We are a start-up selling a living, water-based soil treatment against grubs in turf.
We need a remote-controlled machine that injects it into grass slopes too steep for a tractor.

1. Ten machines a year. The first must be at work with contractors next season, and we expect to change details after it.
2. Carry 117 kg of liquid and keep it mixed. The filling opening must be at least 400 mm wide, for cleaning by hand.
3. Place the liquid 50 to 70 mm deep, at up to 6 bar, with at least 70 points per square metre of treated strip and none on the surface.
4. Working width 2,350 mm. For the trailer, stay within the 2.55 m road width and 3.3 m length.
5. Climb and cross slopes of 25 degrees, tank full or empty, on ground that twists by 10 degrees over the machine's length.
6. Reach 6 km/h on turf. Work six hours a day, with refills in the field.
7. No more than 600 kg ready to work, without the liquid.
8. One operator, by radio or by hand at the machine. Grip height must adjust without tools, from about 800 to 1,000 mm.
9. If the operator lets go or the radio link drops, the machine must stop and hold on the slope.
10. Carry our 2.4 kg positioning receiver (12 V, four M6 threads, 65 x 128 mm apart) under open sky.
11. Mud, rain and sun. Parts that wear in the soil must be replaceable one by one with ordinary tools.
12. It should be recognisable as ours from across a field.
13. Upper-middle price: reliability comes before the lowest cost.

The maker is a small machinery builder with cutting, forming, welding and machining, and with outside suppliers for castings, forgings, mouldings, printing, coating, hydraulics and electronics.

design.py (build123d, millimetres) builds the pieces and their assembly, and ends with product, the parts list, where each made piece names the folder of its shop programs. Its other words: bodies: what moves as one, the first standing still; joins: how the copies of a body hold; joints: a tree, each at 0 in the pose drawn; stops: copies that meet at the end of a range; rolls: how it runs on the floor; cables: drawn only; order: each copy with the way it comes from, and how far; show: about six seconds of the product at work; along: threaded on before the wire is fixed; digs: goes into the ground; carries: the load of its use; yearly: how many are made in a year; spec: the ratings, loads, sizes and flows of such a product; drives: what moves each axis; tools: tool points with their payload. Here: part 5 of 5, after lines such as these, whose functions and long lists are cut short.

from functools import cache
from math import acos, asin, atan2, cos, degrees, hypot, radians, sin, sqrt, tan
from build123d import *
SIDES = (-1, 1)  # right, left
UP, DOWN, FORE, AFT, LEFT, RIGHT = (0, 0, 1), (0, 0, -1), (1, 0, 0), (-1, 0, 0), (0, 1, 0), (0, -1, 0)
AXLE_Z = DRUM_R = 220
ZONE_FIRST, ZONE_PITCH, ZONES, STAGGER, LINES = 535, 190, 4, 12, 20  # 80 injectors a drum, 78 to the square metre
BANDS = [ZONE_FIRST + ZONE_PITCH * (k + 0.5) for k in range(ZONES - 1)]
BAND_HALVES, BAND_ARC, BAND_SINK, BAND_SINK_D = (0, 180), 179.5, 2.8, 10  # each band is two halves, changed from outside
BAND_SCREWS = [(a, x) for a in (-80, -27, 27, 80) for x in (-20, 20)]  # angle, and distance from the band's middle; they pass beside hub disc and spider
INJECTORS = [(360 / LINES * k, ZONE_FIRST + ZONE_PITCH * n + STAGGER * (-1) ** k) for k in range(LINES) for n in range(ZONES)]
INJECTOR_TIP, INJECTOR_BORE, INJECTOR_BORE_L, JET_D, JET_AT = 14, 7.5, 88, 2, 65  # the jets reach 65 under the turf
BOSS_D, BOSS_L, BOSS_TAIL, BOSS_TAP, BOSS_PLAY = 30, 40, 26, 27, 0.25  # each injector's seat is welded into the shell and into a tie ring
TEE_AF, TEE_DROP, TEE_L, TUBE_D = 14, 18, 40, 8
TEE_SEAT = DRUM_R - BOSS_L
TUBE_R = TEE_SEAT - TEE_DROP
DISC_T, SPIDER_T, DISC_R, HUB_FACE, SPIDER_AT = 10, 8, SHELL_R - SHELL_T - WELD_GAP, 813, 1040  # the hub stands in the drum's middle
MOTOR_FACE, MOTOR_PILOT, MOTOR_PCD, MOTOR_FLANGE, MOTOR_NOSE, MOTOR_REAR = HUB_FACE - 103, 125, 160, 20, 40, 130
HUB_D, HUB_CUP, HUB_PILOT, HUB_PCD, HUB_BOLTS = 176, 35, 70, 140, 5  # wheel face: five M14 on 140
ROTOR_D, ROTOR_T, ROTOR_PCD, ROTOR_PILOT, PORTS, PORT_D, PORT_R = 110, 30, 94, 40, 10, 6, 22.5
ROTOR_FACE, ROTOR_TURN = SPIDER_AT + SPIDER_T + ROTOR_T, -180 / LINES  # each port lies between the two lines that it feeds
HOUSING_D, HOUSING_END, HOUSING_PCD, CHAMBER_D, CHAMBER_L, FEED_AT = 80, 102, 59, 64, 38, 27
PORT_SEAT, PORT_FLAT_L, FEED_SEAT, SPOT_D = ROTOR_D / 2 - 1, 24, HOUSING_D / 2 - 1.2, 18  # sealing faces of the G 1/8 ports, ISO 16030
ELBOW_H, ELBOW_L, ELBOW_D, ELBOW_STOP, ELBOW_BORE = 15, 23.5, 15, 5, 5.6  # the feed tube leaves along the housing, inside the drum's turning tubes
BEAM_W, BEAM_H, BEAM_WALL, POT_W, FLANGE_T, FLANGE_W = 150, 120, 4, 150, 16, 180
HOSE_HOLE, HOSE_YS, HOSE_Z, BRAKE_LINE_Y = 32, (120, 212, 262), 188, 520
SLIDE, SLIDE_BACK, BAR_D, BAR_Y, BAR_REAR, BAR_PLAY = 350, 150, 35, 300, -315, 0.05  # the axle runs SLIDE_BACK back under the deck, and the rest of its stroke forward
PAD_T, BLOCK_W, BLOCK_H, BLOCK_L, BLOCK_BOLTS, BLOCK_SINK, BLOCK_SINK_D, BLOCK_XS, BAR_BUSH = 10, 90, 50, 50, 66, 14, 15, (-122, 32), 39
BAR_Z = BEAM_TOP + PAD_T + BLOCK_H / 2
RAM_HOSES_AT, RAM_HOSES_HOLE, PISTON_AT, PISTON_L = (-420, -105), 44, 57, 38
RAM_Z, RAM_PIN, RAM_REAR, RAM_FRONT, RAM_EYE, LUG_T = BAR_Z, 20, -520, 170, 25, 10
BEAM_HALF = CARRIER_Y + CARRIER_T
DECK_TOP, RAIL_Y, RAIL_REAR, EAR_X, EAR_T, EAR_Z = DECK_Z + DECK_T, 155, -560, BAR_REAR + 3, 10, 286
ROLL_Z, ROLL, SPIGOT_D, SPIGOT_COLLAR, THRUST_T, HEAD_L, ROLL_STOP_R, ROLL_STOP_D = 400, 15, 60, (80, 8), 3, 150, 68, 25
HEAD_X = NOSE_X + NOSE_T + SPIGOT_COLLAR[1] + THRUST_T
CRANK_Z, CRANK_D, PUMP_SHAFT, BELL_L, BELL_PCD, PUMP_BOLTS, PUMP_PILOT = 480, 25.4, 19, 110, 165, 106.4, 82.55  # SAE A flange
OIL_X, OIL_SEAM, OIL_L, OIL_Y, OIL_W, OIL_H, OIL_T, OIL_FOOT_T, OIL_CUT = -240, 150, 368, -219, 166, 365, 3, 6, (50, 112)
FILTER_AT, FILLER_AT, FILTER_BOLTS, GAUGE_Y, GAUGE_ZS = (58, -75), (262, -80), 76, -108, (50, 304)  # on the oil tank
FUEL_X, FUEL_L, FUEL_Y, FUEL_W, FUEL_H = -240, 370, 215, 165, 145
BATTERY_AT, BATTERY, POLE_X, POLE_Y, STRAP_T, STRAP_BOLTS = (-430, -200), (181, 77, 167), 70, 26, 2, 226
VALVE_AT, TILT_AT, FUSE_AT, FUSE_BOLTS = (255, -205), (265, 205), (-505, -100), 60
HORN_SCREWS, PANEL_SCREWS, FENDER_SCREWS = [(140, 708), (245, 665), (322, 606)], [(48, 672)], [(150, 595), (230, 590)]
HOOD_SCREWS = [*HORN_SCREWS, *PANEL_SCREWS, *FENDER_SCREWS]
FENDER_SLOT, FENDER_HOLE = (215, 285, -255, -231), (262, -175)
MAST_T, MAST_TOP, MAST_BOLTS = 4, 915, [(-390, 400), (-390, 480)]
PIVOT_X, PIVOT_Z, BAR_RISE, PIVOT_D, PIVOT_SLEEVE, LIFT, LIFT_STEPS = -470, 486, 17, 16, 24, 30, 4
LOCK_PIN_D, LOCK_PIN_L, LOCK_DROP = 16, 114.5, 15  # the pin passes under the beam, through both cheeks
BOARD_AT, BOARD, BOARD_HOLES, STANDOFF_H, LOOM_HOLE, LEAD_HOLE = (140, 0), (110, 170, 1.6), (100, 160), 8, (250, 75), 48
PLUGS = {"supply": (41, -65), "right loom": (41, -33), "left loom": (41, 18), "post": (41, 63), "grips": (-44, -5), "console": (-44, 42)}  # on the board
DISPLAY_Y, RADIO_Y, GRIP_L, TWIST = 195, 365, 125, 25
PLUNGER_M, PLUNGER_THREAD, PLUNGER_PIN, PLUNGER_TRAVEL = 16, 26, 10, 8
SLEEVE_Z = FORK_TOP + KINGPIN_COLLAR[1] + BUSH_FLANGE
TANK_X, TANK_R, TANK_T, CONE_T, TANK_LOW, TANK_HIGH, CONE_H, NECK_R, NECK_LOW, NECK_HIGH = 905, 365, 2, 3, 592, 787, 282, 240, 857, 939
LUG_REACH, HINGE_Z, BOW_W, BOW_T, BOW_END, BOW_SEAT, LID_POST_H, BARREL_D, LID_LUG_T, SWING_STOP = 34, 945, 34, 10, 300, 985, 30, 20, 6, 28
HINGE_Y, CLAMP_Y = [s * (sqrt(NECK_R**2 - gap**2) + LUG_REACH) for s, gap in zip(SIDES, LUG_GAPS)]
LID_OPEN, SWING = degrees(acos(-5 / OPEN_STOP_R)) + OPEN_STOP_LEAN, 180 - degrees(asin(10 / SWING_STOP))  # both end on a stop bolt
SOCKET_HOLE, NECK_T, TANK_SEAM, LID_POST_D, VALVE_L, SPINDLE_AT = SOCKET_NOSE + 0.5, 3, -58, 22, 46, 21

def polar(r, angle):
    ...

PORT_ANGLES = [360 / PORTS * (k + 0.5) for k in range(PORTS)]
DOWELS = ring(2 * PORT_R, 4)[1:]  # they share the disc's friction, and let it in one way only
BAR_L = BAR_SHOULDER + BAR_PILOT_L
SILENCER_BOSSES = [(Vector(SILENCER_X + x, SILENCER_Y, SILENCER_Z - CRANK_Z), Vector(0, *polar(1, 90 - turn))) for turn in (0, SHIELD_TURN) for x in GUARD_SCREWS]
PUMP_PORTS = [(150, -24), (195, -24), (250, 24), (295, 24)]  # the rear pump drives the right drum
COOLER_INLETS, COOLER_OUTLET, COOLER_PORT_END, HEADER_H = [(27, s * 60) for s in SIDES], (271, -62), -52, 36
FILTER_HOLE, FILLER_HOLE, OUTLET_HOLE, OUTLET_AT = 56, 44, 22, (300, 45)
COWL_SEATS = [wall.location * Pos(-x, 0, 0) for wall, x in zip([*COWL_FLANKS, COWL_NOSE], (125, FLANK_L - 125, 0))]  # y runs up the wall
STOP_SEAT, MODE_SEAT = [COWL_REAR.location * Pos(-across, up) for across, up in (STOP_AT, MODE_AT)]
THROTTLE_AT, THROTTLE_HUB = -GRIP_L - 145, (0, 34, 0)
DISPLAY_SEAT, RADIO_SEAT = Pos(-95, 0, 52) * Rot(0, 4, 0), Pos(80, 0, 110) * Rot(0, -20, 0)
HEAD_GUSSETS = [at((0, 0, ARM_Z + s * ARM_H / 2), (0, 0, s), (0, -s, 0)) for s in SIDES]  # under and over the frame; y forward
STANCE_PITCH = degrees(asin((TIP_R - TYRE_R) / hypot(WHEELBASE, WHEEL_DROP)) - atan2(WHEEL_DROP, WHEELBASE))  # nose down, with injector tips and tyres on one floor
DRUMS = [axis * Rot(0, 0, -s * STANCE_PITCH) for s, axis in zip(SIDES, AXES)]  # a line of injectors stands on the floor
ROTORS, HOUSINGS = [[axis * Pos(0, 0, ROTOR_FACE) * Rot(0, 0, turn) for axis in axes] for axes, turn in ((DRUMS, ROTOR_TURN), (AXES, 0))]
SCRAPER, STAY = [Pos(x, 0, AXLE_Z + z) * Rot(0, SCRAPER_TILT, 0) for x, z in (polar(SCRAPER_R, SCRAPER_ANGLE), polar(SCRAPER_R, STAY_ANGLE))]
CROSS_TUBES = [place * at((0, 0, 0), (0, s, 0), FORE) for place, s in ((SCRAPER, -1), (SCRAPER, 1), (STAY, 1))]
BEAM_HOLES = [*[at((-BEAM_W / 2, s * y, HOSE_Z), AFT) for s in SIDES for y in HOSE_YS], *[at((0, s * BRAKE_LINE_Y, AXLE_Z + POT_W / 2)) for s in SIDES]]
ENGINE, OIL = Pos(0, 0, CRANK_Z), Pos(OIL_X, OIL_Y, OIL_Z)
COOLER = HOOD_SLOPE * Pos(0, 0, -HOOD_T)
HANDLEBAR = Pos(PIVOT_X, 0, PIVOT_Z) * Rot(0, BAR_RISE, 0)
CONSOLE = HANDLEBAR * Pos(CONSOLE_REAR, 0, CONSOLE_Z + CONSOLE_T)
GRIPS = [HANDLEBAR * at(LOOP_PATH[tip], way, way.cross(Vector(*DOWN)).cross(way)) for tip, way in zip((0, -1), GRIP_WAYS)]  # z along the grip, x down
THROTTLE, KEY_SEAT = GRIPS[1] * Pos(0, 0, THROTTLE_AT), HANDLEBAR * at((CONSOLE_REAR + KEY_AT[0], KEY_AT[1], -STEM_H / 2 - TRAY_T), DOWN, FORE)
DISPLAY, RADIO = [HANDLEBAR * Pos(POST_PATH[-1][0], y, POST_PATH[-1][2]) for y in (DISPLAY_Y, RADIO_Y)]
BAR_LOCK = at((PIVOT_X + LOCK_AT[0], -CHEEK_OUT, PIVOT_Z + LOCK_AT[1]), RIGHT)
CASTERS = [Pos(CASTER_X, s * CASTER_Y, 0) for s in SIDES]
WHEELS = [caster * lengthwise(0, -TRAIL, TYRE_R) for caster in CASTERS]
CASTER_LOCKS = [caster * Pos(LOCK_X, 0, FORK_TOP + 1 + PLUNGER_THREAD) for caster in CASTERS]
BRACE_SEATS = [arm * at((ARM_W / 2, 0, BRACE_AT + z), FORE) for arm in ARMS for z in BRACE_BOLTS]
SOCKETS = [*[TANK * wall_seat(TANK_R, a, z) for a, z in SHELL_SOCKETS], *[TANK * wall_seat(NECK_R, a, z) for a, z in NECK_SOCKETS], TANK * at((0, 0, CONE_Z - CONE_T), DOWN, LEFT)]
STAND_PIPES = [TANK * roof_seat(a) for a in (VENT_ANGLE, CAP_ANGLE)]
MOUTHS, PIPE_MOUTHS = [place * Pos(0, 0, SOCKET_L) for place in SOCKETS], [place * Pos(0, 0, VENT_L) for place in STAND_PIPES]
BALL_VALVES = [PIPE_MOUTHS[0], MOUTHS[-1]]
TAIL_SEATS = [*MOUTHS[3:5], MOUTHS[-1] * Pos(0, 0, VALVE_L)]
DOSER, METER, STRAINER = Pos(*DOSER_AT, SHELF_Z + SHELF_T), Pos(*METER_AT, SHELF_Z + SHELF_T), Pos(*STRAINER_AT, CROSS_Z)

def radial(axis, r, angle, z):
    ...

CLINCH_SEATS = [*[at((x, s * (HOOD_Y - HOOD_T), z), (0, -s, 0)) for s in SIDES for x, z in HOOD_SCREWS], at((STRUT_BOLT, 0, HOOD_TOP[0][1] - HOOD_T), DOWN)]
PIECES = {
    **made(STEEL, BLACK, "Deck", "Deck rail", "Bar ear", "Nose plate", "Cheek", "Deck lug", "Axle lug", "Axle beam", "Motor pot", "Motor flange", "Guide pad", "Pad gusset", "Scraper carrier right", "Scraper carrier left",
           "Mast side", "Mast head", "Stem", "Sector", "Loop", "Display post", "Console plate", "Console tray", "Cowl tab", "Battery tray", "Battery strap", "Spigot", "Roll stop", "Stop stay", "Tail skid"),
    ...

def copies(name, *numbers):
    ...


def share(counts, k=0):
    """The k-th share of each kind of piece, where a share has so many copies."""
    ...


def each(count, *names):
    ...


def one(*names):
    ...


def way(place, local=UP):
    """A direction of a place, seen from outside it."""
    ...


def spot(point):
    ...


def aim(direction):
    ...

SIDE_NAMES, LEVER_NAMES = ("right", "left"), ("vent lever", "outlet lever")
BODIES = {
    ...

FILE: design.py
    "chassis": [*share({**each(1, "Deck", "Tail skid", "Nose plate", "Spigot", "Spigot washer", "Spigot bolt", "Roll stop", "Ram barrel", "Pivot sleeve", "Pivot bolt", "Pivot nut", "Lift stop", "Deck grommet", "Main fuse",
                               "Engine", "Engine shroud", "Air cleaner", "Silencer", "Silencer guard", "Heat shield", "Bell housing", "Drive pumps", "Valve block", "Oil cooler", "Tilt sensor", "Fuel tank", "Battery", "Battery tray", "Battery strap",
                               "Oil back", "Oil end rear", "Oil shell rear", "Oil baffle", "Oil shell front", "Oil end front", "Oil foot", "Filter pad", "Oil spigot", "Filler", "Return filter", "Sight glass",
                               "Hood top", "Hood grille", "Hood cheek right", "Hood cheek left", "Fender right", "Fender left", "Horn right", "Horn left", "Mast head", "Strut bolt", "Receiver base", "Receiver dome"),
                        **each(2, "Deck rail", "Bar ear", "Cheek", "Deck lug", "Guide bar", "Bar washer", "Bar bolt", "Thrust washer", "Pump screw", "Pivot washer", "Fuse bolt", "Terminal boot", "Gauge pad", "Filter screw", "Banjo bolt", "Hood panel", "Panel washer", "Panel screw", "Mast side", "Aerial"),
                        **each(4, "Bell screw", "Guard screw", "Engine bolt", "Oil tank bolt", "Fender washer", "Fender screw", "Receiver bolt", "Mast bolt", "Grille screw"), **each(6, "Deck bolt", "Horn washer", "Horn screw"),
                        "Unit bolt": 8, "Clinch nut": len(CLINCH_SEATS)}),
                "Ram bolt-2", "Ram nut-2"],
    **{f"{side} drum": share({**each(1, "Motor shaft", "Hub", "Hub washer", "Hub nut", "Drum shell", "Drum rim", "Hub disc", "Spider", "Rotor", "Rotor washer", "Rotor end screw"), "Bearing inner": 2,
                              "Drum band": 2 * len(BANDS), "Band screw": 2 * len(BANDS) * len(BAND_SCREWS), "Tie ring": ZONES, **each(HUB_BOLTS, "Drum washer", "Drum bolt", "Rotor screw"), "Port fitting": PORTS, **each(len(INJECTORS), "Injector boss", "Injector", "Injector tee")}, k) for k, side in enumerate(SIDE_NAMES)},
    "crank": one("Crankshaft", "Coupling", "Pump shaft"),
    "handlebar": share({**each(1, "Stem", "Loop", "Display post", "Post plug", "Console plate", "Console tray", "Stop stay", "Cowl", "Stop button", "Stop button nut", "Control board", "Display", "Display arm", "Radio receiver", "Radio arm",
                               "Cowl seal", "Mode switch", "Mode switch nut", "Key switch", "Key switch nut", "Key", "Throttle body"),
                        **each(2, "Sector", "Switch pod", "Presence lever"), **each(3, "Cowl tab", "Tab nut", "Cowl screw", "Grommet"), **each(4, "Standoff", "Board screw")}),
    **{f"{side} grip": copies("Grip", n) for n, side in enumerate(SIDE_NAMES, 1)},
    "throttle": one("Throttle lever"),
    "height pin": one("Lock pin"),
    "frame": share({**each(1, "Cross beam", "Strainer pad", "Head plate", "Head web", "Head tube", "Skid", "Pump shelf", "Meter shelf", "Tank shell", "Tank cone", "Tank roof", "Tank neck", "Breather", "Lid gasket",
                             "Liquid pump", "Liquid pump motor", "Liquid manifold", "Regulator knob", "Pressure gauge", "Dosing valve", "Valve actuator", "Strainer"),
                      **each(2, "Frame arm", "Head rail", "Head gusset", "Head bush", "Eye sleeve", "Eye bolt", "Caster sleeve", "Lock plate", "Stand pipe", "Ball valve", "Hinge bolt", "Clamp bolt",
                             "Valve screw", "Strainer screw", "Plunger body", "Plunger nut", "Hinge lug", "Clamp lug", "Tank pad", "Tank leg", "Leg bolt", "Tank brace", "Brace lug", "Grease nipple"),
                      **each(4, "Caster bush", "Lug nut", "Liquid pump bolt", "Brace sleeve", "Brace nut"), "Brace bolt": 8, **each(3, "Socket plug", "Hose tail"), "Tank socket": len(SOCKETS)}),
    **{f"{side} fork": share(each(1, "Fork", "Kingpin", "Kingpin washer", "Kingpin bolt", "Wheel spacer", "Wheel bolt", "Wheel nut"), k) for k, side in enumerate(SIDE_NAMES)},
    **{f"{side} wheel": share(each(1, "Tyre", "Wheel rim"), k) for k, side in enumerate(SIDE_NAMES)},
    **{f"{side} caster pin": copies("Plunger pin", k + 1) for k, side in enumerate(SIDE_NAMES)},
    **{name: copies("Valve lever", n) for n, name in enumerate(LEVER_NAMES, 1)},
    "lid": one("Lid", "Lid post", "Lid bow", "Hinge barrel"),
    "swing bolt": one("Swing bolt"),
    "star knob": one("Star knob"),
}


def joined(how, first, others):
    return [[first, other, how] for other in others]


def welds(first, *others):
    return joined("weld", first, others)


JOINS = [
    *welds("Deck-1", *share(each(2, "Deck rail", "Bar ear", "Cheek", "Deck lug")), "Nose plate-1", "Battery tray-1"),
    *welds("Nose plate-1", "Spigot-1", "Roll stop-1", *copies("Deck rail", 1, 2)), *welds("Tail skid-1", *copies("Deck rail", 1, 2)),
    *welds("Axle beam-1", *share(each(2, "Guide pad", "Pad gusset", "Axle lug")), "Scraper carrier right-1", "Scraper carrier left-1"),
    *welds("Scraper carrier right-1", "Motor pot-1", "Scraper tube-1"), *welds("Scraper carrier left-1", "Motor pot-2", *copies("Scraper tube", 2, 3)),
    *[[f"Scraper tube-{n}", f"Tube cap-{n}", "weld"] for n in (1, 2, 3)],
    *[[f"Cowl tab-{n}", f"Tab nut-{n}", "press"] for n in (1, 2, 3)],
    *[join for k in range(4) for join in joined("press", f"Guide block-{k + 1}", share({"Guide bush": 1, "Wiper": 2}, k))],
    *welds("Oil back-1", *one("Oil shell rear", "Oil shell front", "Oil end rear", "Oil end front", "Oil baffle", "Oil spigot")), *welds("Oil end front-1", *copies("Gauge pad", 1, 2)),
    *welds("Oil shell rear-1", *one("Oil end rear", "Oil baffle", "Oil foot", "Filter pad")), *welds("Oil shell front-1", *one("Oil end front", "Oil baffle", "Oil foot", "Filler")),
    *welds("Hood top-1", *one("Hood cheek right", "Hood cheek left")), ["Hood top-1", f"Clinch nut-{len(CLINCH_SEATS)}", "press"],
    *[join for k, side in enumerate(SIDE_NAMES) for join in joined("press", f"Hood cheek {side}-1", share({"Clinch nut": len(HOOD_SCREWS)}, k))],
    *welds("Mast head-1", *copies("Mast side", 1, 2)), *joined("press", "Battery-1", copies("Terminal boot", 1, 2)),
    *welds("Stem-1", *copies("Sector", 1, 2), "Loop-1", "Console tray-1"),
    *welds("Console plate-1", "Loop-1", "Display post-1", "Console tray-1", "Stop stay-1", *copies("Cowl tab", 1, 2, 3)), *joined("press", "Display post-1", ["Post plug-1"]),
    ["Console plate-1", "Cowl seal-1", "glue"], *joined("clamp", "Loop-1", [*copies("Switch pod", 1, 2), "Throttle body-1"]), *joined("clamp", "Display post-1", one("Display arm", "Radio arm")),
    *welds("Cross beam-1", *share(each(2, "Frame arm", "Caster sleeve", "Eye sleeve")), "Skid-1", "Strainer pad-1"),
    *welds("Head plate-1", "Head tube-1", *copies("Head rail", 1, 2)), *welds("Head web-1", "Head tube-1", "Skid-1", *copies("Head rail", 1, 2)),
    *welds("Frame arm-1", "Pump shelf-1", "Meter shelf-1", "Tank pad-1"), *welds("Frame arm-2", "Tank pad-2"), *welds("Head rail-1", "Pump shelf-1"),
    *joined("press", "Head tube-1", copies("Head bush", 1, 2)),
    *welds("Tank shell-1", "Tank cone-1", "Tank roof-1", *copies("Tank socket", 1, 2)), *welds("Tank roof-1", "Tank neck-1", *copies("Stand pipe", 1, 2)),
    *welds("Tank neck-1", *copies("Tank socket", 3, 4, 5), *share(each(2, "Hinge lug", "Clamp lug"))), *welds("Tank cone-1", "Tank socket-6", *share(each(2, "Tank leg", "Brace lug"))),
    ["Tank neck-1", "Lid gasket-1", "clamp"],
    *welds("Lid post-1", "Lid-1", "Lid bow-1"), *welds("Lid bow-1", "Hinge barrel-1"),
    *[join for k, n in enumerate((1, 2)) for join in (
        *welds(f"Deck rail-{n}", f"Bar ear-{n}"), *welds(f"Guide pad-{n}", f"Pad gusset-{n}"), *welds(f"Scraper tube-{n}", *share({"Scraper seat": 2}, k)),
        *welds(f"Drum shell-{n}", *share({**each(1, "Drum rim", "Hub disc", "Spider"), "Injector boss": len(INJECTORS)}, k)),
        *[[f"Tie ring-{k * ZONES + j % ZONES + 1}", boss, "weld"] for j, boss in enumerate(share({"Injector boss": len(INJECTORS)}, k))],
        *welds(f"Motor pot-{n}", f"Motor flange-{n}"), *welds(f"Frame arm-{n}", *share({"Brace sleeve": 2}, k)),
        *joined("press", f"Distributor housing-{n}", share({"Dowel": len(DOWELS), "Shaft seal": 1, "Bearing outer": 2}, k)),
        *welds(f"Head rail-{n}", f"Frame arm-{n}"), *welds(f"Caster sleeve-{n}", f"Lock plate-{n}"), *joined("press", f"Caster sleeve-{n}", copies("Caster bush", n, n + 2)),
        *welds(f"Head gusset-{n}", *share(each(2, "Head rail", "Frame arm"))), *welds(f"Fork-{n}", f"Kingpin-{n}"))],
]


def joint(name, kind, on, moves, point, axis, **more):
    return {"name": name, "type": kind, "on": on, "moves": moves, "at": spot(point), "axis": aim(axis), **more}


KNOB_TURNS, KNOB_OFF = 6, 12
JOINTS = [
    # The slide trims the load on the casters. With the tank empty, the mass centre (541 kg, 380 high) lies 255 ahead of the axle at one end and 43 at the other, so it always stands on level ground;
    # it holds an uphill pitch of 34 degrees at -150, 23 at 0, 15 at 100 and 6 at 200 (filled: 43, 35, 28 and 20). From tilt sensor and ram transducer the controller always counts the tank as empty:
    # it runs the axle back to keep 5 degrees in hand, ramps the pumps to 0.5 m/s2, and stops a climb at 29 degrees.
    joint("axle slide", "slide", "carriage", "chassis", (0, 0, BAR_Z), AFT, range=[-SLIDE_BACK, SLIDE - SLIDE_BACK]),
    *[joint(f"{side} drum", "hinge", "carriage", f"{side} drum", (0, s * HUB_FACE, AXLE_Z), LEFT) for s, side in zip(SIDES, SIDE_NAMES)],
    joint("engine", "hinge", "chassis", "crank", (0, 0, CRANK_Z), FORE),
    joint("height pin", "slide", "chassis", "height pin", BAR_LOCK.position, RIGHT, range=[0, LOCK_PIN_L + 2], comes_out=True),  # its balls keep it in until its button is pressed
    joint("handlebar", "hinge", "chassis", "handlebar", (PIVOT_X, 0, PIVOT_Z), LEFT, range=[0, LIFT], after={"height pin": LOCK_PIN_L + 2}, holds_by=["Lock pin-1", "Sector-1"]),
    *[joint(f"{side} grip", "hinge", "handlebar", f"{side} grip", (place * Pos(0, 0, -GRIP_L / 2)).position, way(place), range=[-TWIST, TWIST], holds_by="hand") for side, place in zip(SIDE_NAMES, GRIPS)],
    joint("throttle", "hinge", "handlebar", "throttle", (THROTTLE * Pos(THROTTLE_HUB)).position, way(THROTTLE, LEFT), range=[-35, 35], holds_by=one("Throttle body", "Throttle lever")),
    joint("frame roll", "hinge", "chassis", "frame", (HEAD_X + HEAD_L / 2, 0, ROLL_Z), FORE, range=[-ROLL, ROLL], holds_by="load"),  # the ground under the casters sets it
    *[item for k, side in enumerate(SIDE_NAMES) for item in (
        joint(f"{side} swivel", "hinge", "frame", f"{side} fork", (CASTERS[k] * Pos(0, 0, SLEEVE_Z)).position, UP),
        joint(f"{side} wheel", "hinge", f"{side} fork", f"{side} wheel", WHEELS[k].position, LEFT),
        joint(f"{side} caster pin", "slide", "frame", f"{side} caster pin", CASTER_LOCKS[k].position, UP, range=[-PLUNGER_TRAVEL, 0], holds_by=[f"Plunger body-{k + 1}", f"Plunger pin-{k + 1}"]))],
    *[joint(name, "hinge", "frame", name, (place * Pos(0, -38, SPINDLE_AT)).position, way(place, RIGHT), range=[0, 90], holds_by=[f"Ball valve-{n}", f"Valve lever-{n}"])
      for n, (name, place) in enumerate(zip(LEVER_NAMES, BALL_VALVES), 1)],
    joint("swing bolt", "hinge", "frame", "swing bolt", (TANK_X, CLAMP_Y, HINGE_Z), AFT, range=[0, SWING], after={"star knob": 360 * KNOB_TURNS}, holds_by="hand"),
    joint("star knob", "screw", "swing bolt", "star knob", (TANK_X, CLAMP_Y, BOW_SEAT), UP, pitch=1.5, range=[0, 360 * KNOB_OFF], comes_out=True),
    joint("lid", "hinge", "frame", "lid", (TANK_X, HINGE_Y, HINGE_Z), FORE, range=[0, LID_OPEN], after={"star knob": 360 * KNOB_TURNS, "swing bolt": 90}, holds_by="hand"),  # open, it leans 43 degrees past centre
]
STOPS = [{"joint": name, "at": value, "between": pair} for name, values, pair in (
    ("handlebar", (0, LIFT), ["Sector-2", "Lift stop-1"]), ("frame roll", (-ROLL, ROLL), ["Head plate-1", "Roll stop-1"]),
    ("lid", (LID_OPEN,), ["Lid bow-1", "Hinge bolt-2"]), ("swing bolt", (SWING,), ["Swing bolt-1", "Clamp bolt-2"])) for value in values]

# Wheel motors: 315 cc at 145 bar, 200 bar at the relief valves, 85 % efficient; 26 l/min give 7 km/h. Ram: 40 bore, 25 rod, 105 bar on the rod's side; its 3 l/min give 40 mm/s.
DRIVES = [
    *[{"joint": f"{side} drum", "by": share(each(1, "Wheel motor", "Motor shaft"), k), "rated": 620, "peak": 850, "speed": 500, "brake": True} for k, side in enumerate(SIDE_NAMES)],
    {"joint": "axle slide", "by": one("Ram barrel", "Ram rod"), "rated": 8000, "peak": 13000, "speed": 40, "brake": True},
    {"joint": "engine", "by": one("Engine", "Crankshaft"), "rated": 33, "peak": 36, "speed": 21600},
]


def put(names, start=None, travel=0, path=()):
    return {"put": [names] if isinstance(names, str) else names, **({"from": aim(start), "travel": travel} if travel else {}), **({"path": [aim(move) for move in path]} if path else {})}


def in_turn(names, start, travel):
    return [put(name, start, travel) for name in names]


def group(name, *steps):
    return {"group": name, "steps": list(steps)}


def from_sides(counts, travel):
    """The right share of these pieces from the right, the left one from the left."""
    return [put(share({name: count}, k), (0, s, 0), travel) for name, count in counts.items() for k, s in enumerate(SIDES)]


def along_axes(name, places, travel, first=1):
    return [put(f"{name}-{n}", way(place), travel) for n, place in enumerate(places, first)]


def drum_steps(k):
    out, back, n = Vector(0, SIDES[k], 0), Vector(0, -SIDES[k], 0), k + 1
    radially = lambda angle, r=1: way(DRUMS[k], (*polar(r, angle), 0))
    bosses, fittings, bands = [], [], []
    for j in range(2 * len(BANDS)):
        half, turn = 2 * len(BANDS) * k + j, BAND_HALVES[j % 2]
        bands += [put(f"Drum band-{half + 1}", radially(turn), DRUM_R),
                  *[put(share({"Band screw": 2}, half * len(BAND_SCREWS) // 2 + i), radially(a + turn), 20) for i, (a, _) in enumerate(BAND_SCREWS[::2])]]
    for j in range(LINES):  # the tees go in by the open inner end and the spider's windows; the injectors are screwed in from outside, with sealant
        angle, window = 360 / LINES * j, 360 / HUB_BOLTS * round(j * HUB_BOLTS / LINES)
        tees, off, across = share({"Injector tee": ZONES}, k * LINES + j), radially(angle, -40), radially(window, 115) - radially(angle, TEE_SEAT - 40)
        bosses += [put(share({"Injector boss": ZONES}, k * LINES + j), radially(angle), BOSS_L + 5)]
        fittings += [put(tees[:2], path=[off, back * 380]), put(tees[2:], path=[off, across, out * 350]), put(share({"Injector": ZONES}, k * LINES + j), radially(angle), 25)]
    ties = share({"Tie ring": ZONES}, k)
    return [
        group(f"drum {n}", put(f"Drum shell-{n}"), put(f"Hub disc-{n}", back, 420),
              *in_turn(ties[1::-1], back, 380), *in_turn(ties[2:3], out, 300), put(f"Spider-{n}", out, 150), put(ties[3], out, 100), *bosses, put(f"Drum rim-{n}", out, 50), *bands, *fittings),
        put(f"@drum {n}", out, 800), *[put(share({name: HUB_BOLTS}, k), out, 600) for name in ("Drum washer", "Drum bolt")],
        group(f"disc {n}", put(f"Timing disc-{n}"), put(f"O-ring-{n}", back, 20)),
        group(f"housing {n}", put(f"Distributor housing-{n}"), put(share({"Dowel": len(DOWELS)}, k), back, 55), put(f"Shaft seal-{n}", back, 50),
              *[put(share(each(1, "Bearing outer", "Bearing inner"), 2 * k + j), out, 55) for j in range(2)], put(f"Timing spring-{n}", back, 45), put(f"@disc {n}", back, 25)),
        group(f"distributor {n}", put(f"Rotor-{n}"), *[put(f"Port fitting-{k * PORTS + j + 1}", radially(a + ROTOR_TURN), 20) for j, a in enumerate(PORT_ANGLES)], put(f"@housing {n}", out, 90),
              *in_turn(share(each(1, "Rotor washer", "Rotor end screw"), k), out, 50)),
        put(f"@distributor {n}", out, 150), put(share({"Rotor screw": HUB_BOLTS}, k), out, 150), put(f"Feed fitting-{n}", path=[(0, 0, 20), out * 150]),
    ]


def caster_steps(k):
    n = k + 1
    return [
        put(f"Caster bush-{n}", DOWN, 30), put(f"Caster bush-{n + 2}", UP, 30), put(f"Grease nipple-{n}", (0, SIDES[k], 0), 10),
        group(f"caster {n}", put(f"Fork-{n}"), put(f"Kingpin-{n}", UP, 25), put(share(each(1, "Tyre", "Wheel rim", "Wheel spacer"), k), DOWN, 220), put(f"Wheel bolt-{n}", RIGHT, 260), put(f"Wheel nut-{n}", LEFT, 40)),
        put(f"@caster {n}", DOWN, 130), *in_turn(share(each(1, "Kingpin washer", "Kingpin bolt"), k), UP, 30),
        put(f"Plunger nut-{n}", UP, 20), put(share(each(1, "Plunger body", "Plunger pin"), k), UP, 30),
    ]


ORDER = [
    put("Deck-1"), *[put(share({name: 2}), DOWN, 70) for name in ("Deck rail", "Bar ear")], *in_turn(one("Nose plate", "Spigot", "Roll stop"), FORE, 35), put([*share({"Cheek": 2}), "Battery tray-1"], UP, 20), put(share({"Deck lug": 2}), DOWN, 20), put("Tail skid-1", DOWN, 20),
    put("Deck grommet-1", UP, 20), put("Main fuse-1", UP, 20), put(share({"Fuse bolt": 2}), UP, 20),
    *[group(f"block {k + 1}", put(f"Guide block-{k + 1}"), put(f"Guide bush-{k + 1}", FORE, BLOCK_L), put(f"Wiper-{2 * k + 1}", AFT, 10), put(f"Wiper-{2 * k + 2}", FORE, 10)) for k in range(4)],

    group("carriage", put("Axle beam-1"), put("Scraper carrier right-1", RIGHT, 130), put("Scraper carrier left-1", LEFT, 130), *from_sides(each(1, "Motor pot", "Motor flange"), 20), put(share({"Guide pad": 2}), UP, 20),
          put(share({"Pad gusset": 2}), AFT, 80), put(share({"Axle lug": 2}), UP, 20), *[put(f"{name}-{n}", way(place), 20) for name in ("Scraper tube", "Tube cap") for n, place in enumerate(CROSS_TUBES, 1)], put(share({"Scraper seat": 4}), UP, 20),
          *along_axes("Beam grommet", BEAM_HOLES, 15), *in_turn([f"@block {k + 1}" for k in range(4)], UP, 20),
          put(one("Ram barrel", "Ram rod"), UP, 60), put("Ram bolt-1", LEFT, 80), put("Ram nut-1", RIGHT, 35)),
    put("@carriage", path=[(60, 0, 0), (0, 0, -200)]), put(share({"Guide bar": 2}), AFT, BAR_L + 20), *[put(share({name: 2}), FORE, 40) for name in ("Bar washer", "Bar bolt")],
    put(share({"Block screw": 8}), UP, 80), put("Ram bolt-2", LEFT, 80), put("Ram nut-2", RIGHT, 35),
    put("Fuel tank-1", UP, 20), put(copies("Unit bolt", 1, 2, 3, 4), UP, 20),
    group("power unit", put(one("Engine", "Engine shroud", "Air cleaner", "Silencer", "Crankshaft")), put("Coupling-1", FORE, 40), put("Bell housing-1", FORE, 100), put(share({"Bell screw": 4}), FORE, 30),
          put(one("Drive pumps", "Pump shaft"), FORE, 60), put(share({"Pump screw": 2}), FORE, 35), put("Silencer guard-1", UP, 80), put(copies("Guard screw", 1, 2), UP, 20),
          put("Heat shield-1", SILENCER_BOSSES[-1][1], 30), put(copies("Guard screw", 3, 4), SILENCER_BOSSES[-1][1], 20)),
    put("@power unit", UP, 300), put(share({"Engine bolt": 4}), DOWN, 30),
    *[put(share(each(1, "Wheel motor", "Motor shaft"), k), (0, s, 0), 170) for k, s in enumerate(SIDES)],  # with their hoses on, which are drawn in through the beam
    *from_sides({"Motor screw": 4, "Brake": 1, "Brake screw": 4, "Hub": 1, "Hub washer": 1, "Hub nut": 1}, 130),
    put(one("Valve block", "Tilt sensor"), UP, 20), put(copies("Unit bolt", 5, 6, 7, 8), UP, 20),
    *[group(f"{side} cheek", put(f"Hood cheek {side}-1"), put(share({"Clinch nut": len(HOOD_SCREWS)}, k), (0, -SIDES[k], 0), 10)) for k, side in enumerate(SIDE_NAMES)],
    group("hood", put("Hood top-1"), put(f"Clinch nut-{len(CLINCH_SEATS)}", DOWN, 10), put("@right cheek", RIGHT, 20), put("@left cheek", LEFT, 20),
          put("Oil cooler-1", way(COOLER, DOWN), 60), put("Hood grille-1", way(COOLER), 10), put(share({"Grille screw": 4}), way(COOLER), 20)),
    put("@hood", UP, 300), put(copies("Deck bolt", 3, 4, 5, 6), UP, 20), *from_sides({"Hood panel": 1, "Panel washer": 1, "Panel screw": 1}, 15),
    group("rear shell", put("Oil shell rear-1"), put("Filter pad-1", DOWN, 20)), group("front end", put("Oil end front-1"), put(share({"Gauge pad": 2}), AFT, 20)),
    group("oil tank", put("Oil back-1"), put("Oil spigot-1", LEFT, 20), *in_turn(["Oil end rear-1", "@rear shell", "Oil baffle-1", "Oil shell front-1"], RIGHT, 200), put("@front end", FORE, 30),
          put("Oil foot-1", DOWN, 20), put("Filler-1", UP, 20), put("Return filter-1", UP, 160), put(share({"Filter screw": 2}), UP, 25)),
    put("@oil tank", UP, 400), put(share({"Oil tank bolt": 4}), UP, 20),
    put("Fender right-1", FORE, 400), put("Fender left-1", FORE, 400), *from_sides(each(len(FENDER_SCREWS), "Fender washer", "Fender screw"), 15),
    put("Horn right-1", RIGHT, 15), put("Horn left-1", LEFT, 15), *from_sides(each(len(HORN_SCREWS), "Horn washer", "Horn screw"), 60), put("Sight glass-1", RIGHT, 80), put(share({"Banjo bolt": 2}), FORE, 40),
    *[group(f"tab {n}", put(f"Cowl tab-{n}"), put(f"Tab nut-{n}", way(CONSOLE * seat, DOWN), 4)) for n, seat in enumerate(COWL_SEATS, 1)],
    group("cowl", put("Cowl-1"), put("Stop button-1", way(CONSOLE * STOP_SEAT), 50), put("Stop button nut-1", way(CONSOLE * STOP_SEAT, DOWN), 45),
          put("Mode switch-1", way(CONSOLE * MODE_SEAT), 35), put("Mode switch nut-1", way(CONSOLE * MODE_SEAT, DOWN), 32)),
    group("handlebar", put("Stem-1"), *from_sides({"Sector": 1}, 20), put("Console tray-1", way(HANDLEBAR, DOWN), 100), *in_turn(one("Loop", "Console plate"), way(HANDLEBAR), 20),
          put("Display post-1", way(HANDLEBAR, AFT), 60), *in_turn(["@tab 1", "@tab 2", "@tab 3", "Stop stay-1"], way(HANDLEBAR), 20), put("Pivot sleeve-1", RIGHT, 85), *from_sides({"Pivot washer": 1}, 10),
          *[put(share(kind), way(HANDLEBAR), 20) for kind in ({"Cowl seal": 1}, {"Grommet": 3}, {"Standoff": 4}, {"Control board": 1}, {"Board screw": 4})],
          put("@cowl", way(HANDLEBAR), 120), *along_axes("Cowl screw", [CONSOLE * seat for seat in COWL_SEATS], 15),
          put(one("Key switch", "Key"), way(KEY_SEAT), 50), put("Key switch nut-1", path=[way(KEY_SEAT, DOWN) * 46, way(HANDLEBAR, AFT) * 120]), put(one("Throttle body", "Throttle lever"), way(THROTTLE), 300),
          *[put(share(each(1, "Switch pod", "Presence lever", "Grip"), k), way(place), 260) for k, place in enumerate(GRIPS)],
          put(one("Display", "Display arm"), LEFT, 400), put(one("Radio receiver", "Radio arm"), LEFT, 100), put("Post plug-1", LEFT, 20)),
    put("@handlebar", UP, 150), put("Pivot bolt-1", RIGHT, 125), put("Pivot nut-1", LEFT, 30), put("Lift stop-1", LEFT, 20), put("Lock pin-1", RIGHT, LOCK_PIN_L + 5),
    group("mast", put("Mast head-1"), put(share({"Mast side": 2}), DOWN, 20), put(one("Receiver base", "Receiver dome"), UP, 20), put(share({"Receiver bolt": 4}), DOWN, 20), put(share({"Aerial": 2}), UP, 20)),
    put("@mast", UP, 450), *from_sides({"Mast bolt": 2}, 20), put("Strut bolt-1", UP, 20),
    put("Battery-1", UP, 40), put("Battery strap-1", UP, 200), put(copies("Deck bolt", 1, 2), UP, 20), put(share({"Terminal boot": 2}), UP, 20),
    *drum_steps(0), *drum_steps(1),
    put(share({"Scraper": 2}), way(SCRAPER), 20), put(share({"Scraper bolt": 8}), way(SCRAPER), 20), put("Torque arm-1", RIGHT, 20), put("Torque vee-1", LEFT, 20),
    *along_axes("Arm bolt", CROSS_TUBES, 25), *from_sides({"Housing screw": 4}, 25),
    group("frame", put("Head plate-1"), put("Head tube-1", FORE, 20), put("Head web-1", FORE, 40), put(share({"Head rail": 2}), UP, 100), put(share({"Frame arm": 2}), UP, 100), *along_axes("Brace sleeve", BRACE_SEATS, 45), put("Cross beam-1", FORE, 20),
          *along_axes("Head gusset", HEAD_GUSSETS, 60),
          put("Skid-1", DOWN, 20), put("Pump shelf-1", RIGHT, 80), put("Meter shelf-1", UP, 60), put(share({"Tank pad": 2}), UP, 20), put(share({"Caster sleeve": 2}), UP, 130), put(share({"Lock plate": 2}), DOWN, 20), put(share({"Eye sleeve": 2}), FORE, 60),
          put("Strainer pad-1", AFT, 20), put("Head bush-1", AFT, 50), put("Head bush-2", FORE, 180), *caster_steps(0), *caster_steps(1), put(share({"Eye bolt": 2}), FORE, 25),
          put(share({"Tank brace": 2}), UP, 70), *along_axes("Brace bolt", BRACE_SEATS, 35)),
    put("Thrust washer-1", FORE, 170), put("@frame", FORE, 180), *[put(name, path=[(10, 0, 0), (0, 0, 100)]) for name in ("Thrust washer-2", "Spigot washer-1")], put("Spigot bolt-1", FORE, 160),
    put(one("Liquid pump", "Liquid pump motor", "Liquid manifold", "Regulator knob", "Pressure gauge"), UP, 20), put(share({"Liquid pump bolt": 4}), UP, 20),
    put(one("Dosing valve", "Valve actuator"), UP, 150), put(share({"Valve screw": 2}), UP, 15),
    group("lid", put("Lid-1"), *in_turn(one("Lid post", "Lid bow"), UP, 20), put("Hinge barrel-1", DOWN, 20)),
    group("tank", put("Tank cone-1"), *in_turn(one("Tank shell", "Tank roof", "Tank neck"), UP, 20), put(share(each(2, "Tank leg", "Brace lug")), DOWN, 20), *along_axes("Tank socket", SOCKETS, 15),
          *along_axes("Stand pipe", STAND_PIPES, 15), put(share({"Hinge lug": 2}), RIGHT, 20), put(share({"Clamp lug": 2}), LEFT, 20),
          *along_axes("Socket plug", MOUTHS[:3], 20), put("Breather-1", way(PIPE_MOUTHS[1]), 20),
          *[put(share(each(1, "Ball valve", "Valve lever"), k), way(place), 20) for k, place in enumerate(BALL_VALVES)], *along_axes("Hose tail", TAIL_SEATS, 20),
          put("Lid gasket-1", UP, 20), put("Swing bolt-1", LEFT, 40), put("@lid", UP, 100), put(share({"Hinge bolt": 2}), FORE, 400), put(share({"Lug nut": 2}), AFT, 400),
          put(share({"Clamp bolt": 2}), FORE, 65), put(share({"Lug nut": 2}, 1), AFT, 20), put("Star knob-1", UP, 30)),
    put("@tank", UP, 400), put(share({"Leg bolt": 2}), UP, 20), put(share({"Brace bolt": 4}, 1), FORE, 35), put(share({"Brace nut": 4}), AFT, 20),
    put("Strainer-1", DOWN, 200), put(share({"Strainer screw": 2}), AFT, 15),
]


def cable(d, finish, *legs):
    """A cable or hose; each leg is a body and the points that it carries."""
    stations = [(body, Vector(point)) for body, *points in legs for point in points]
    ways = [(b[1] - a[1]).normalized() for a, b in zip(stations, stations[1:])]
    return {"d": d, "finish": finish, "through": [[body, spot(point), aim((ways[max(n - 1, 0)] + ways[min(n, len(ways) - 1)]).normalized())] for n, (body, point) in enumerate(stations)]}


def within(place, *points):
    return [(place * Pos(point)).position for point in points]


def flank(s, *points):
    """Points of the left side, on side s."""
    return [(x, s * y, z) for x, y, z in points]


def drum_tube(k, a):
    """From a port down one line of tees and back up the next, which ends in a plug."""
    port, middle, back = ROTOR_FACE - ROTOR_T / 2, a + ROTOR_TURN, a - 360 / LINES
    points = [(PORT_SEAT + 6, middle, port), (78, middle, port), (100, middle, 1080), (108, middle + 3, 1128), (134, middle + 6, 1160), (TUBE_R, a, 1130), (TUBE_R, a, 1114), (TUBE_R, a, 500), (TUBE_R, a, 488),
              (TUBE_R, middle, 462), (TUBE_R, back, 488), (TUBE_R, back, 500), (TUBE_R, back, 1146)]
    return cable(TUBE_D, BLUE, (f"{SIDE_NAMES[k]} drum", *within(DRUMS[k], *[(*polar(r, angle), y) for r, angle, y in points])))


def feed_tube(s, z, *on_frame):
    """A spare turn behind the frame's arm draws tight as the axle runs back. The tube is tied along scraper carrier, scraper tube and torque arm; the ties are left out"""
    turn = [(570 + x, 480 + y, z - 2 * n) for n in range(10) for x, y in [polar(68, 90 + 45 * n)]]
    plate, elbow_y, elbow_z = BEAM_HALF + 6, ROTOR_FACE + FEED_AT, AXLE_Z + FEED_SEAT + ELBOW_H
    return cable(TUBE_D, BLUE, ("frame", *on_frame, *flank(s, *turn, (488, 458, z - 21), (445, 430, z - 24))),
                 ("carriage", *flank(s, (170, plate + 2, 335), (70, plate, 307), (-150, plate, 306), (-250, plate + 1, 312), (-315, 426, 316), (-350, 480, 316), (-350, 520, 316), (-350, 1110, 312), (-335, 1180, 304),
                                     (-270, 1198, 308), (-130, 1198, 288), (-50, 1197, 278), (-15, 1183, 275), (0, 1148, elbow_z), (0, elbow_y + ELBOW_L + 6, elbow_z), (0, elbow_y + ELBOW_STOP + 1, elbow_z))))


def rolling_loop(s, y, z, hole):
    """Back under the deck, and in a slanting half turn that rolls with the slide into the axle beam."""
    top, low, start = Vector(0, y, z), Vector(0, hole, HOSE_Z), -210
    r = (top - low).length / 2
    turn = [(top + low) / 2 + (top - low) / 2 * cos(radians(a)) + Vector(start - r * sin(radians(a)), 0, 0) for a in range(10, 180, 20)]
    return ("chassis", *flank(s, (60, y, z), (40, y, z))), ("carriage", *flank(s, (start + 60, y, z), (start + 18, y, z), *turn, (start + 18, hole, HOSE_Z), (start + 60, hole, HOSE_Z), (-BEAM_W / 2 - 35, hole, HOSE_Z)))


def motor_line(port, n):
    """A steel pipe from the pump to under the deck, then a hose (EN 857 2SC DN10) that bends no tighter than 90 on its way to the motor."""
    (px, py), s, y, hole, r = port, 1 if port[1] > 0 else -1, (66, 88)[n], HOSE_YS[1 + n], (120, 98)[n]
    bend = [(-BEAM_W / 2 - 15 + r * sin(radians(a)), hole + r - r * cos(radians(a)), HOSE_Z + a / 15) for a in range(10, 100, 20)]
    return [cable(12, "zinc steel", ("chassis", (px, py, 402), (px, py + s * 2, 388), (px - 8, s * (y - 20), 352), (px - 32, s * (y - 4), 321), (px - 68, s * y, 312), (60, s * y, 312))),
            cable(17, HOSE, *rolling_loop(s, y, 312, hole), ("carriage", *flank(s, *bend, (r - BEAM_W / 2 - 18, hole + r + 36, HOSE_Z + 10), *[(24 - 48 * n, MOTOR_FACE - MOTOR_REAR - end, AXLE_Z) for end in (60, 20)])))]


def brake_line(s, *start):
    return cable(7, HOSE, ("chassis", *start, (150, s * 84, 292), (110, s * 70, 292)), *rolling_loop(s, 64, 292, HOSE_YS[0] - 4),
                 ("carriage", *flank(s, (-78, HOSE_YS[0] - 4, HOSE_Z), (-50, 124, 194), (-15, 190, 245), (-10, 400, 256), (-2, 480, 264), (0, BRAKE_LINE_Y, 293), (0, 565, 322), (0, 715, 330), (0, MOTOR_FACE + MOTOR_NOSE + 6, 316))))


def plug(name, along=0):
    x, y = BOARD_AT[0] + PLUGS[name][0], BOARD_AT[1] + PLUGS[name][1] + along
    return within(CONSOLE, (x, y, STANDOFF_H + BOARD[2]), (x, y, 30))


def drop(name, along, x, y):
    """From a plug down through the console, at x and y."""
    return [*plug(name, along), *within(CONSOLE, ((BOARD_AT[0] + PLUGS[name][0] + x) / 2, (PLUGS[name][1] + along + y) / 2, 50), (x, y, 18), (x, y, -12))]


def loom(s, n, d, reach, *legs, name=None, finish="black rubber"):
    """The n-th lead of a side: from its plug past the handlebar's pivot, then reach points along the deck."""
    o, up = 6.5 * (n % 4 - 1.5), 7 * (n // 4)
    y = s * (LOOM_HOLE[1] + o)
    return cable(d, finish, ("handlebar", *drop(name or f"{SIDE_NAMES[s > 0]} loom", 0 if name else 4.2 * (n - 2.5), LOOM_HOLE[0] + 2 + up, y), *within(HANDLEBAR, (-345, y, up - 2), (-200, s * (98 + o), up - 4), (-70, s * (102 + o), up))),
                 ("chassis", *flank(s, (-480, 112 + o, 455), (-420, 130 + o, 385 + up), (-330, 142 + o, 361 + up), (-30, 145 + o, 361 + up), (60, 162 + o, 369 + up))[:reach]), *legs)


def post_lead(d, o, *points):
    """Out of the tray's open front, and back over the cowl's left flank."""
    y = LOOM_HOLE[1] + o
    return cable(d, HOSE, ("handlebar", *drop("post", o, LOOM_HOLE[0] - 8, y), *within(HANDLEBAR, (-385, y + 8, 6), (-335 - o, 125, -6), (-335 - o, 195, -2), (-395, 238 - o, 8)), *points))


BLUE, HOSE = "#1f63c8 plastic", "black rubber"
PLUS, MINUS = [(BATTERY_AT[0] + s * POLE_X, BATTERY_AT[1] + POLE_Y, DECK_TOP + STRAP_T + BATTERY[2] + 10) for s in (1, -1)]
FUSE_POLES = [(FUSE_AT[0] + x, FUSE_AT[1], DECK_TOP + 34) for x in (10, -10)]
TAILS = [within(place, (0, 0, 45), (0, 0, 24)) for place in TAIL_SEATS]
COOLER_TAILS = [within(COOLER, (x, y, COOLER_PORT_END - 16), (x, y, COOLER_PORT_END)) for x, y in (*COOLER_INLETS, COOLER_OUTLET)]
# Hose nuts, hose clips, end plugs and the ties that hold the looms every 200 and at each grommet are left out
CABLES = [
    # Liquid: tank, strainer, pump, dosing valve, distributors, injectors; regulator, relief valve and the dosing valve's bypass return to the neck
    cable(25, HOSE, ("frame", *reversed(TAILS[2]), (945, -60, 140), (1055, -175, 225), (1120, -280, 360), *within(STRAINER, (0, 105, -8), (0, 76, -8)))),
    cable(30, HOSE, ("frame", *within(STRAINER, (0, 0, 42), (-1, 0, 65)), (1085, -447, 545), (980, -440, 622), (815, -412, 662), (633, -372, 627), (560, -345, 592), (520, -342, 589))),
    cable(22, "#45421f rubber", ("frame", (500, -274, 480), (500, -245, 484), (505, -195, 555), (570, -215, 622), (700, -335, 598), (800, -330, 525), (845, -262, 462), (920, -215, 390), (1050, -140, 320), (1180, -160, 275),
                                 (1240, -265, 280), (1228, -450, 305), (1140, -550, 425), (1080, -550, 462), (990, -530, 462), (915, -507, 434), (883, -505, 429))),
    cable(19, HOSE, ("frame", (883, -505, 465), (905, -505, 470), (960, -490, 510), (1050, -440, 520), (1110, -340, 470), (1090, -235, 395), (1000, -180, 335), (850, -170, 320), (620, -160, 330), (490, -135, 365),
                     (465, -120, 470), (470, -100, 620), (490, -92, 780), (555, -96, 872), *TAILS[1])),
    cable(19, HOSE, ("frame", (500, -274, 545), (498, -245, 545), (490, -150, 575), (486, -30, 665), (490, 10, 790), (550, 12, 876), *TAILS[0])),
    feed_tube(-1, 428, (791, -505, 429), (760, -507, 429), (650, -540, 429)),
    feed_tube(1, 335, (791, -505, 465), (765, -503, 465), (715, -470, 430), (705, -400, 365), (740, -200, 305), (750, 0, 290), (745, 200, 305), (715, 440, 325), (640, 535, 335)),
    *[drum_tube(k, a) for k in range(2) for a in PORT_ANGLES],
    # Oil: a closed circuit to each wheel motor. The gear pump feeds ram and liquid pump, and circulates unloaded when they rest; charge pressure releases the brakes.
    # The pumps' case drain and the valve block's return go through cooler and filter to the tank: 3 kW at 35 K over the air.
    *[line for n, port in enumerate(PUMP_PORTS) for line in motor_line(port, n % 2)],
    cable(26, HOSE, ("chassis", *within(OIL, (OUTLET_AT[0], 32, OUTLET_AT[1]), (OUTLET_AT[0] + 2, 44, OUTLET_AT[1])), (130, -138, 420), (250, -120, 440), (325, -80, 458), (342, -38, 470))),
    cable(12, HOSE, ("chassis", (350, 0, 438), (348, -8, 415), (312, -85, 396), (290, -140, 392), (288, -165, 392))),
    cable(8, HOSE, ("chassis", (300, -52, 470), (300, -62, 466), (296, -72, 435), (280, -115, 408), (277, -165, 406))),  # charge pressure
    cable(14, HOSE, ("chassis", (130, 0, 560), (108, 3, 561), (68, 30, 578), (52, 56, 618), *COOLER_TAILS[1])),  # case drain
    cable(16, HOSE, ("chassis", (225, -165, 398), (222, -135, 398), (190, -88, 408), (135, -80, 455), (78, -80, 535), (52, -66, 610), *COOLER_TAILS[0])),
    cable(16, HOSE, ("chassis", *reversed(COOLER_TAILS[2]), (276, -74, 498), (276, -112, 474), (276, -155, 492), (*FENDER_HOLE, 545), (246, -175, 568), (190, -175, 596), (122, -180, 645), (75, -188, 722),
                     (0, -192, 756), (-120, -170, 752), *within(OIL * Pos(*FILTER_AT, OIL_H), (4, 95, 28), (0, 66, 28)))),
    *[cable(10, HOSE, ("chassis", (207, -186 - o, 372), (160, -188 - o, 366), (-240, -186 - o, 360), (-320, -150 - o, 372), (-385, -118 - o, 385), (RAM_HOSES_AT[0] - o + 7, RAM_HOSES_AT[1], 345),
                       (RAM_HOSES_AT[0] - o + 7, -92, 316), (RAM_HOSES_AT[0] - o + 7, -60, RAM_Z))) for o in (0, 14)],
    brake_line(-1, (255, -165, 388), (254, -125, 390), (246, -82, 388), (236, -66, 356), (218, -98, 308)), brake_line(1, (266, -165, 396), (266, -120, 394), (300, -30, 372), (325, 50, 362), (300, 100, 305), (215, 100, 293)),
    *[cable(12, HOSE, ("chassis", (240 + s * 12, -245, 405), (240 + s * 12, -244, 440), (244 + s * 12, -243, 545), (305, -232 + s * 8, 592)),
            ("frame", (420, -222 + s * 7, 566), (520, -262 + s * 7, 604), *within(DOSER, (40, s * 10 + 18, 238), (86, s * 14, 216), (92, s * 14, 170)))) for s in SIDES],
    cable(8, HOSE, ("chassis", (-60, FUEL_Y, 385), (-58, 180, 388), (-50, 122, 400))),  # fuel
    cable(5, HOSE, ("handlebar", *within(THROTTLE, (16, 10, -12), (24, 8, -50)), *within(HANDLEBAR, (-590, 212, 8), (-360, 196, 8), (-200, 122, -4), (-70, 120, 0))),
          ("chassis", (-470, 118, 520), (-400, 104, 640), (-330, 80, 690), (-268, 45, 676), (-215, 16, 645), (-135, 0, 640))),  # throttle
    # Current
    cable(9, "red rubber", ("chassis", PLUS, (-358, -172, 556), (-348, -146, 554), (-346, -138, 490), (-346, -130, 410), (-346, -80, 364), (-346, -40, 362), (-346, 60, 362), (-344, 115, 376), (-320, 165, 405), (-265, 160, 420))),
    cable(9, HOSE, ("chassis", MINUS, (-494, -174, 556), (-400, -200, 562), (-335, -212, 540), (-305, -195, 460), (-255, -168, 408), (-240, -122, 400))),
    cable(4, "red rubber", ("chassis", PLUS, (-362, -170, 554), (-385, -150, 545), (-440, -146, 470), (-486, -104, 412), FUSE_POLES[0])),
    cable(4, "red rubber", ("handlebar", *within(KEY_SEAT, (9.5, 0, -38), (30, 0, -38)), *within(HANDLEBAR, (-345, -112, 0), (-200, -116, -4), (-70, -118, 0))), ("chassis", (-518, -112, 450), (-516, -101, 412), FUSE_POLES[1])),
    cable(6, "red rubber", ("handlebar", *drop("supply", 0, LOOM_HOLE[0] - 9, -LOOM_HOLE[1]), *within(HANDLEBAR, (-430, -85, 16), (-530, -108, 10)), *within(KEY_SEAT, (0, -9.5, -38)))),
    loom(-1, 7, 4, 0, ("chassis", (-510, -136, 510), (-502, -150, 548), (-500, -170, 554), MINUS), name="supply"),
    loom(-1, 3, 7, 5, ("chassis", (150, -175, 415), (185, -192, 478), (214, -197, 480), (219, -197, 458))),  # valve block
    loom(-1, 1, 6, 5, ("chassis", (200, -152, 364), (380, -140, 372), (436, -118, 378)), ("frame", (520, -112, 352), (585, -200, 362), (640, -380, 372), (750, -495, 342), (803, -505, 340))),  # dosing valve
    loom(-1, 4, 5, 1, ("chassis", (-445, -112, 400), (RAM_HOSES_AT[0], RAM_HOSES_AT[1] - 11, 345), (-432, -106, 312), (-464, -72, 312), (RAM_REAR + 50, -45, RAM_Z))),  # ram
    loom(1, 1, 6, 5, ("chassis", (130, 135, 420), (172, 100, 444), (174, 77, 446))),  # right pump
    loom(1, 2, 6, 5, ("chassis", (200, 140, 420), (268, 102, 444), (274, 77, 446))),  # left pump
    loom(1, 3, 5, 5, ("chassis", (180, 148, 366), (250, 146, 366), (TILT_AT[0], TILT_AT[1] - 38, DECK_TOP + 16))),  # tilt sensor
    loom(1, 4, 6, 5, ("chassis", (105, 125, 430), (118, 86, 480), (112, 84, 560), *within(COOLER, (105, 84, -70), (122, 76, -66)))),  # fan
    loom(1, 5, 6, 3, ("chassis", (-240, 148, 372), (-200, 122, 384))),  # engine
    loom(1, 6, 6, 1, ("chassis", (-440, 100, 470), (-400, 66, 560), (-385, 62, 680), (-290, 58, 830), (-268, 42, 930), (-265, 40, MAST_TOP + MAST_T + 45))),  # receiver
    *[loom(s, 0, 5, 5, ("chassis", *flank(s, (95, 135, 398), (108, 92, 394), (112, 82, 345), (128, 104, 305), (100, 84, 288))), *rolling_loop(s, 73, 288, HOSE_YS[0] + 4),
           ("carriage", *flank(s, (-78, HOSE_YS[0] + 4, HOSE_Z), (-52, 134, 194), (-35, 200, 240), (-10, 400, 246), (0, MOTOR_FACE - MOTOR_REAR, 250)))) for s in SIDES],  # speed pickups
    *[cable(5, HOSE, ("handlebar", *plug("console", along), *within(CONSOLE * seat, (0, 0, -end - 18), (0, 0, -end)))) for along, seat, end in ((4, STOP_SEAT, 45), (-4, MODE_SEAT, 32))],
    *[cable(5, HOSE, ("handlebar", *drop("grips", 6 * s, LEAD_HOLE, 5 * s), *within(HANDLEBAR, (-635, 25 * s, 12), (-690, s * 190, -10)), *within(place, (34, 0, -GRIP_L - 130), (36, 0, -GRIP_L - 60), (22, 0, -GRIP_L - 36))))
      for s, place in zip(SIDES, GRIPS)],
    post_lead(11, 6, *within(HANDLEBAR, (-480, 242, 62), (-565, 222, 118), (-690, 180, 168), (-800, 142, 170)), *within(DISPLAY * DISPLAY_SEAT, (70, -60, 30), (35, -60, 30))),
    post_lead(9, -6, *within(HANDLEBAR, (-455, 262, 58), (-540, 305, 128)), *within(RADIO * RADIO_SEAT, (110, -32, -38), (62, -30, -38))),
]

product = {
    "name": "Slope injection machine",
    "yearly": 10,
    "pieces": PIECES,
    "bodies": BODIES,
    "joins": JOINS,
    "joints": JOINTS,
    "stops": STOPS,
    "drives": DRIVES,
    # On turf the drums roll on their bands; on a hard floor, on the tips of their injectors
    "rolls": {"along": list(FORE), "wheels": [item for k, side in enumerate(SIDE_NAMES) for item in ([f"{side} drum", *share({"Injector": len(INJECTORS)}, k)], [f"{side} wheel", f"Tyre-{k + 1}"])]},
    "digs": share({"Injector": 2 * len(INJECTORS)}),
    "tools": [{"on": "Tank cone-1", "at": spot((TANK_X, 0, TANK_LOW + 40)), "payload_kg": 117}],
    "carries": [{"on": ["Tank cone-1"], "newtons": 1150}],
    # Supply: battery 12 V 20 Ah, charged by the engine's 20 A generator; the starter (80 A) hangs on it by 16 mm2 leads. All else passes the 25 A main fuse and the key switch (2.5 mm2, plug "supply"); key off, nothing draws.
    # Rail +12V, key on: F1 2 A to the converter U3; F2 3 A to display (1 A), radio (0.2 A), GNSS receiver (0.5 A) and tilt sensor (0.05 A); F3 7.5 A to the cooler's fan (4 A, own thermostat).
    # Rail +12V_ON: relay K1, 16 A. The key's START (F4 5 A, also the starter relay) pulls it in, and it holds itself through the stop button's first contact; F5 3 A to the ignition. After a stop only the key restarts.
    # Rail +12V_RUN, 7 A, F6 10 A: relay K2, 16 A, from +12V_ON. Its coil runs through the stop button's second contact, the mode switch, and either presence lever (HAND) or the radio's stop relay (RADIO), then Q10.
    #   The controller U1 can drop K2 but cannot hold it in, and refuses to drive if the rail is live when it should be dead. Without it the pumps centre, the brakes close, and slide and liquid stop.
    #   The diode D16 behind the radio's stop relay keeps a presence lever from feeding the RADIO side of the mode switch, where U1 reads the mode.
    # Rail +5V, 0.4 A: step-down converter U3, 1 A, behind a surge diode; for controller, CAN driver U2, grips, speed pickups, flow meter and the ram's transducer.
    # CAN: a 24 V TVS array clamps both lines to ground at each plug where they leave the board, D17 at "left loom" and D18 at "post".
    # Drum motors: pump solenoids 1.2 A on Q1 to Q4, plug "left loom"; their speed pickups by "right loom" and "left loom". All drivers limit their current and shut off when hot.
    # Slide out and in, brake release, liquid pump: solenoids 1.3 A on Q5 to Q8; dosing valve 0.5 A on Q9; flow meter and the ram's transducer: all by "right loom".
    # Twist grips and thumb rockers by "grips" (an open wire reads 0 V, a fault); stop button and mode switch by "console"; display and radio on CAN by "post"; receiver, tilt sensor, fan and engine by "left loom".
    # No two plugs have the same number of ways.
    "cables": CABLES,
    "order": ORDER,
    "show": [
        {"move": {"roll": 900, "engine": 3600, "right grip": TWIST}, "seconds": 2, "steady": True},
        {"move": {"axle slide": SLIDE / 2, "height pin": LOCK_PIN_L + 2}, "seconds": 1},
        {"move": {"axle slide": 60, "handlebar": LIFT * 2 / 3}, "seconds": 0.8},
        {"move": {"height pin": 0}, "seconds": 0.4},
        {"move": {"roll": 1500, "engine": 7200, "right swivel": 35, "left swivel": 35}, "seconds": 1.2},
        {"move": {"roll": 2100, "engine": 10800, "right swivel": 0, "left swivel": 0, "axle slide": 0}, "seconds": 1.2},
    ],
    "spec": {
        "grams": 503000,
        "size": [None, 2350, None],
        "volts": 12,
        "flows": [
            {"of": "water", "bar": 6, "in": spot((HOUSINGS[0] * Pos(-FEED_SEAT - ELBOW_H, 0, FEED_AT + ELBOW_L - 6)).position), "out": spot((ROTORS[0] * Pos(*polar(PORT_SEAT + 15, PORT_ANGLES[0]), -ROTOR_T / 2)).position),
             "open": {"right drum": PORT_ANGLES[0] + ROTOR_TURN + STANCE_PITCH}, "shut": {"right drum": 180}, "bore": 5},
            {"of": "water", "bar": 6, "in": spot((radial(DRUMS[0], TUBE_R, *INJECTORS[0]) * Pos(15, 0, 0)).position), "out": spot((radial(DRUMS[0], DRUM_R, *INJECTORS[0]) * Pos(6, 0, JET_AT)).position), "bore": 1.5},
        ],
    },
}
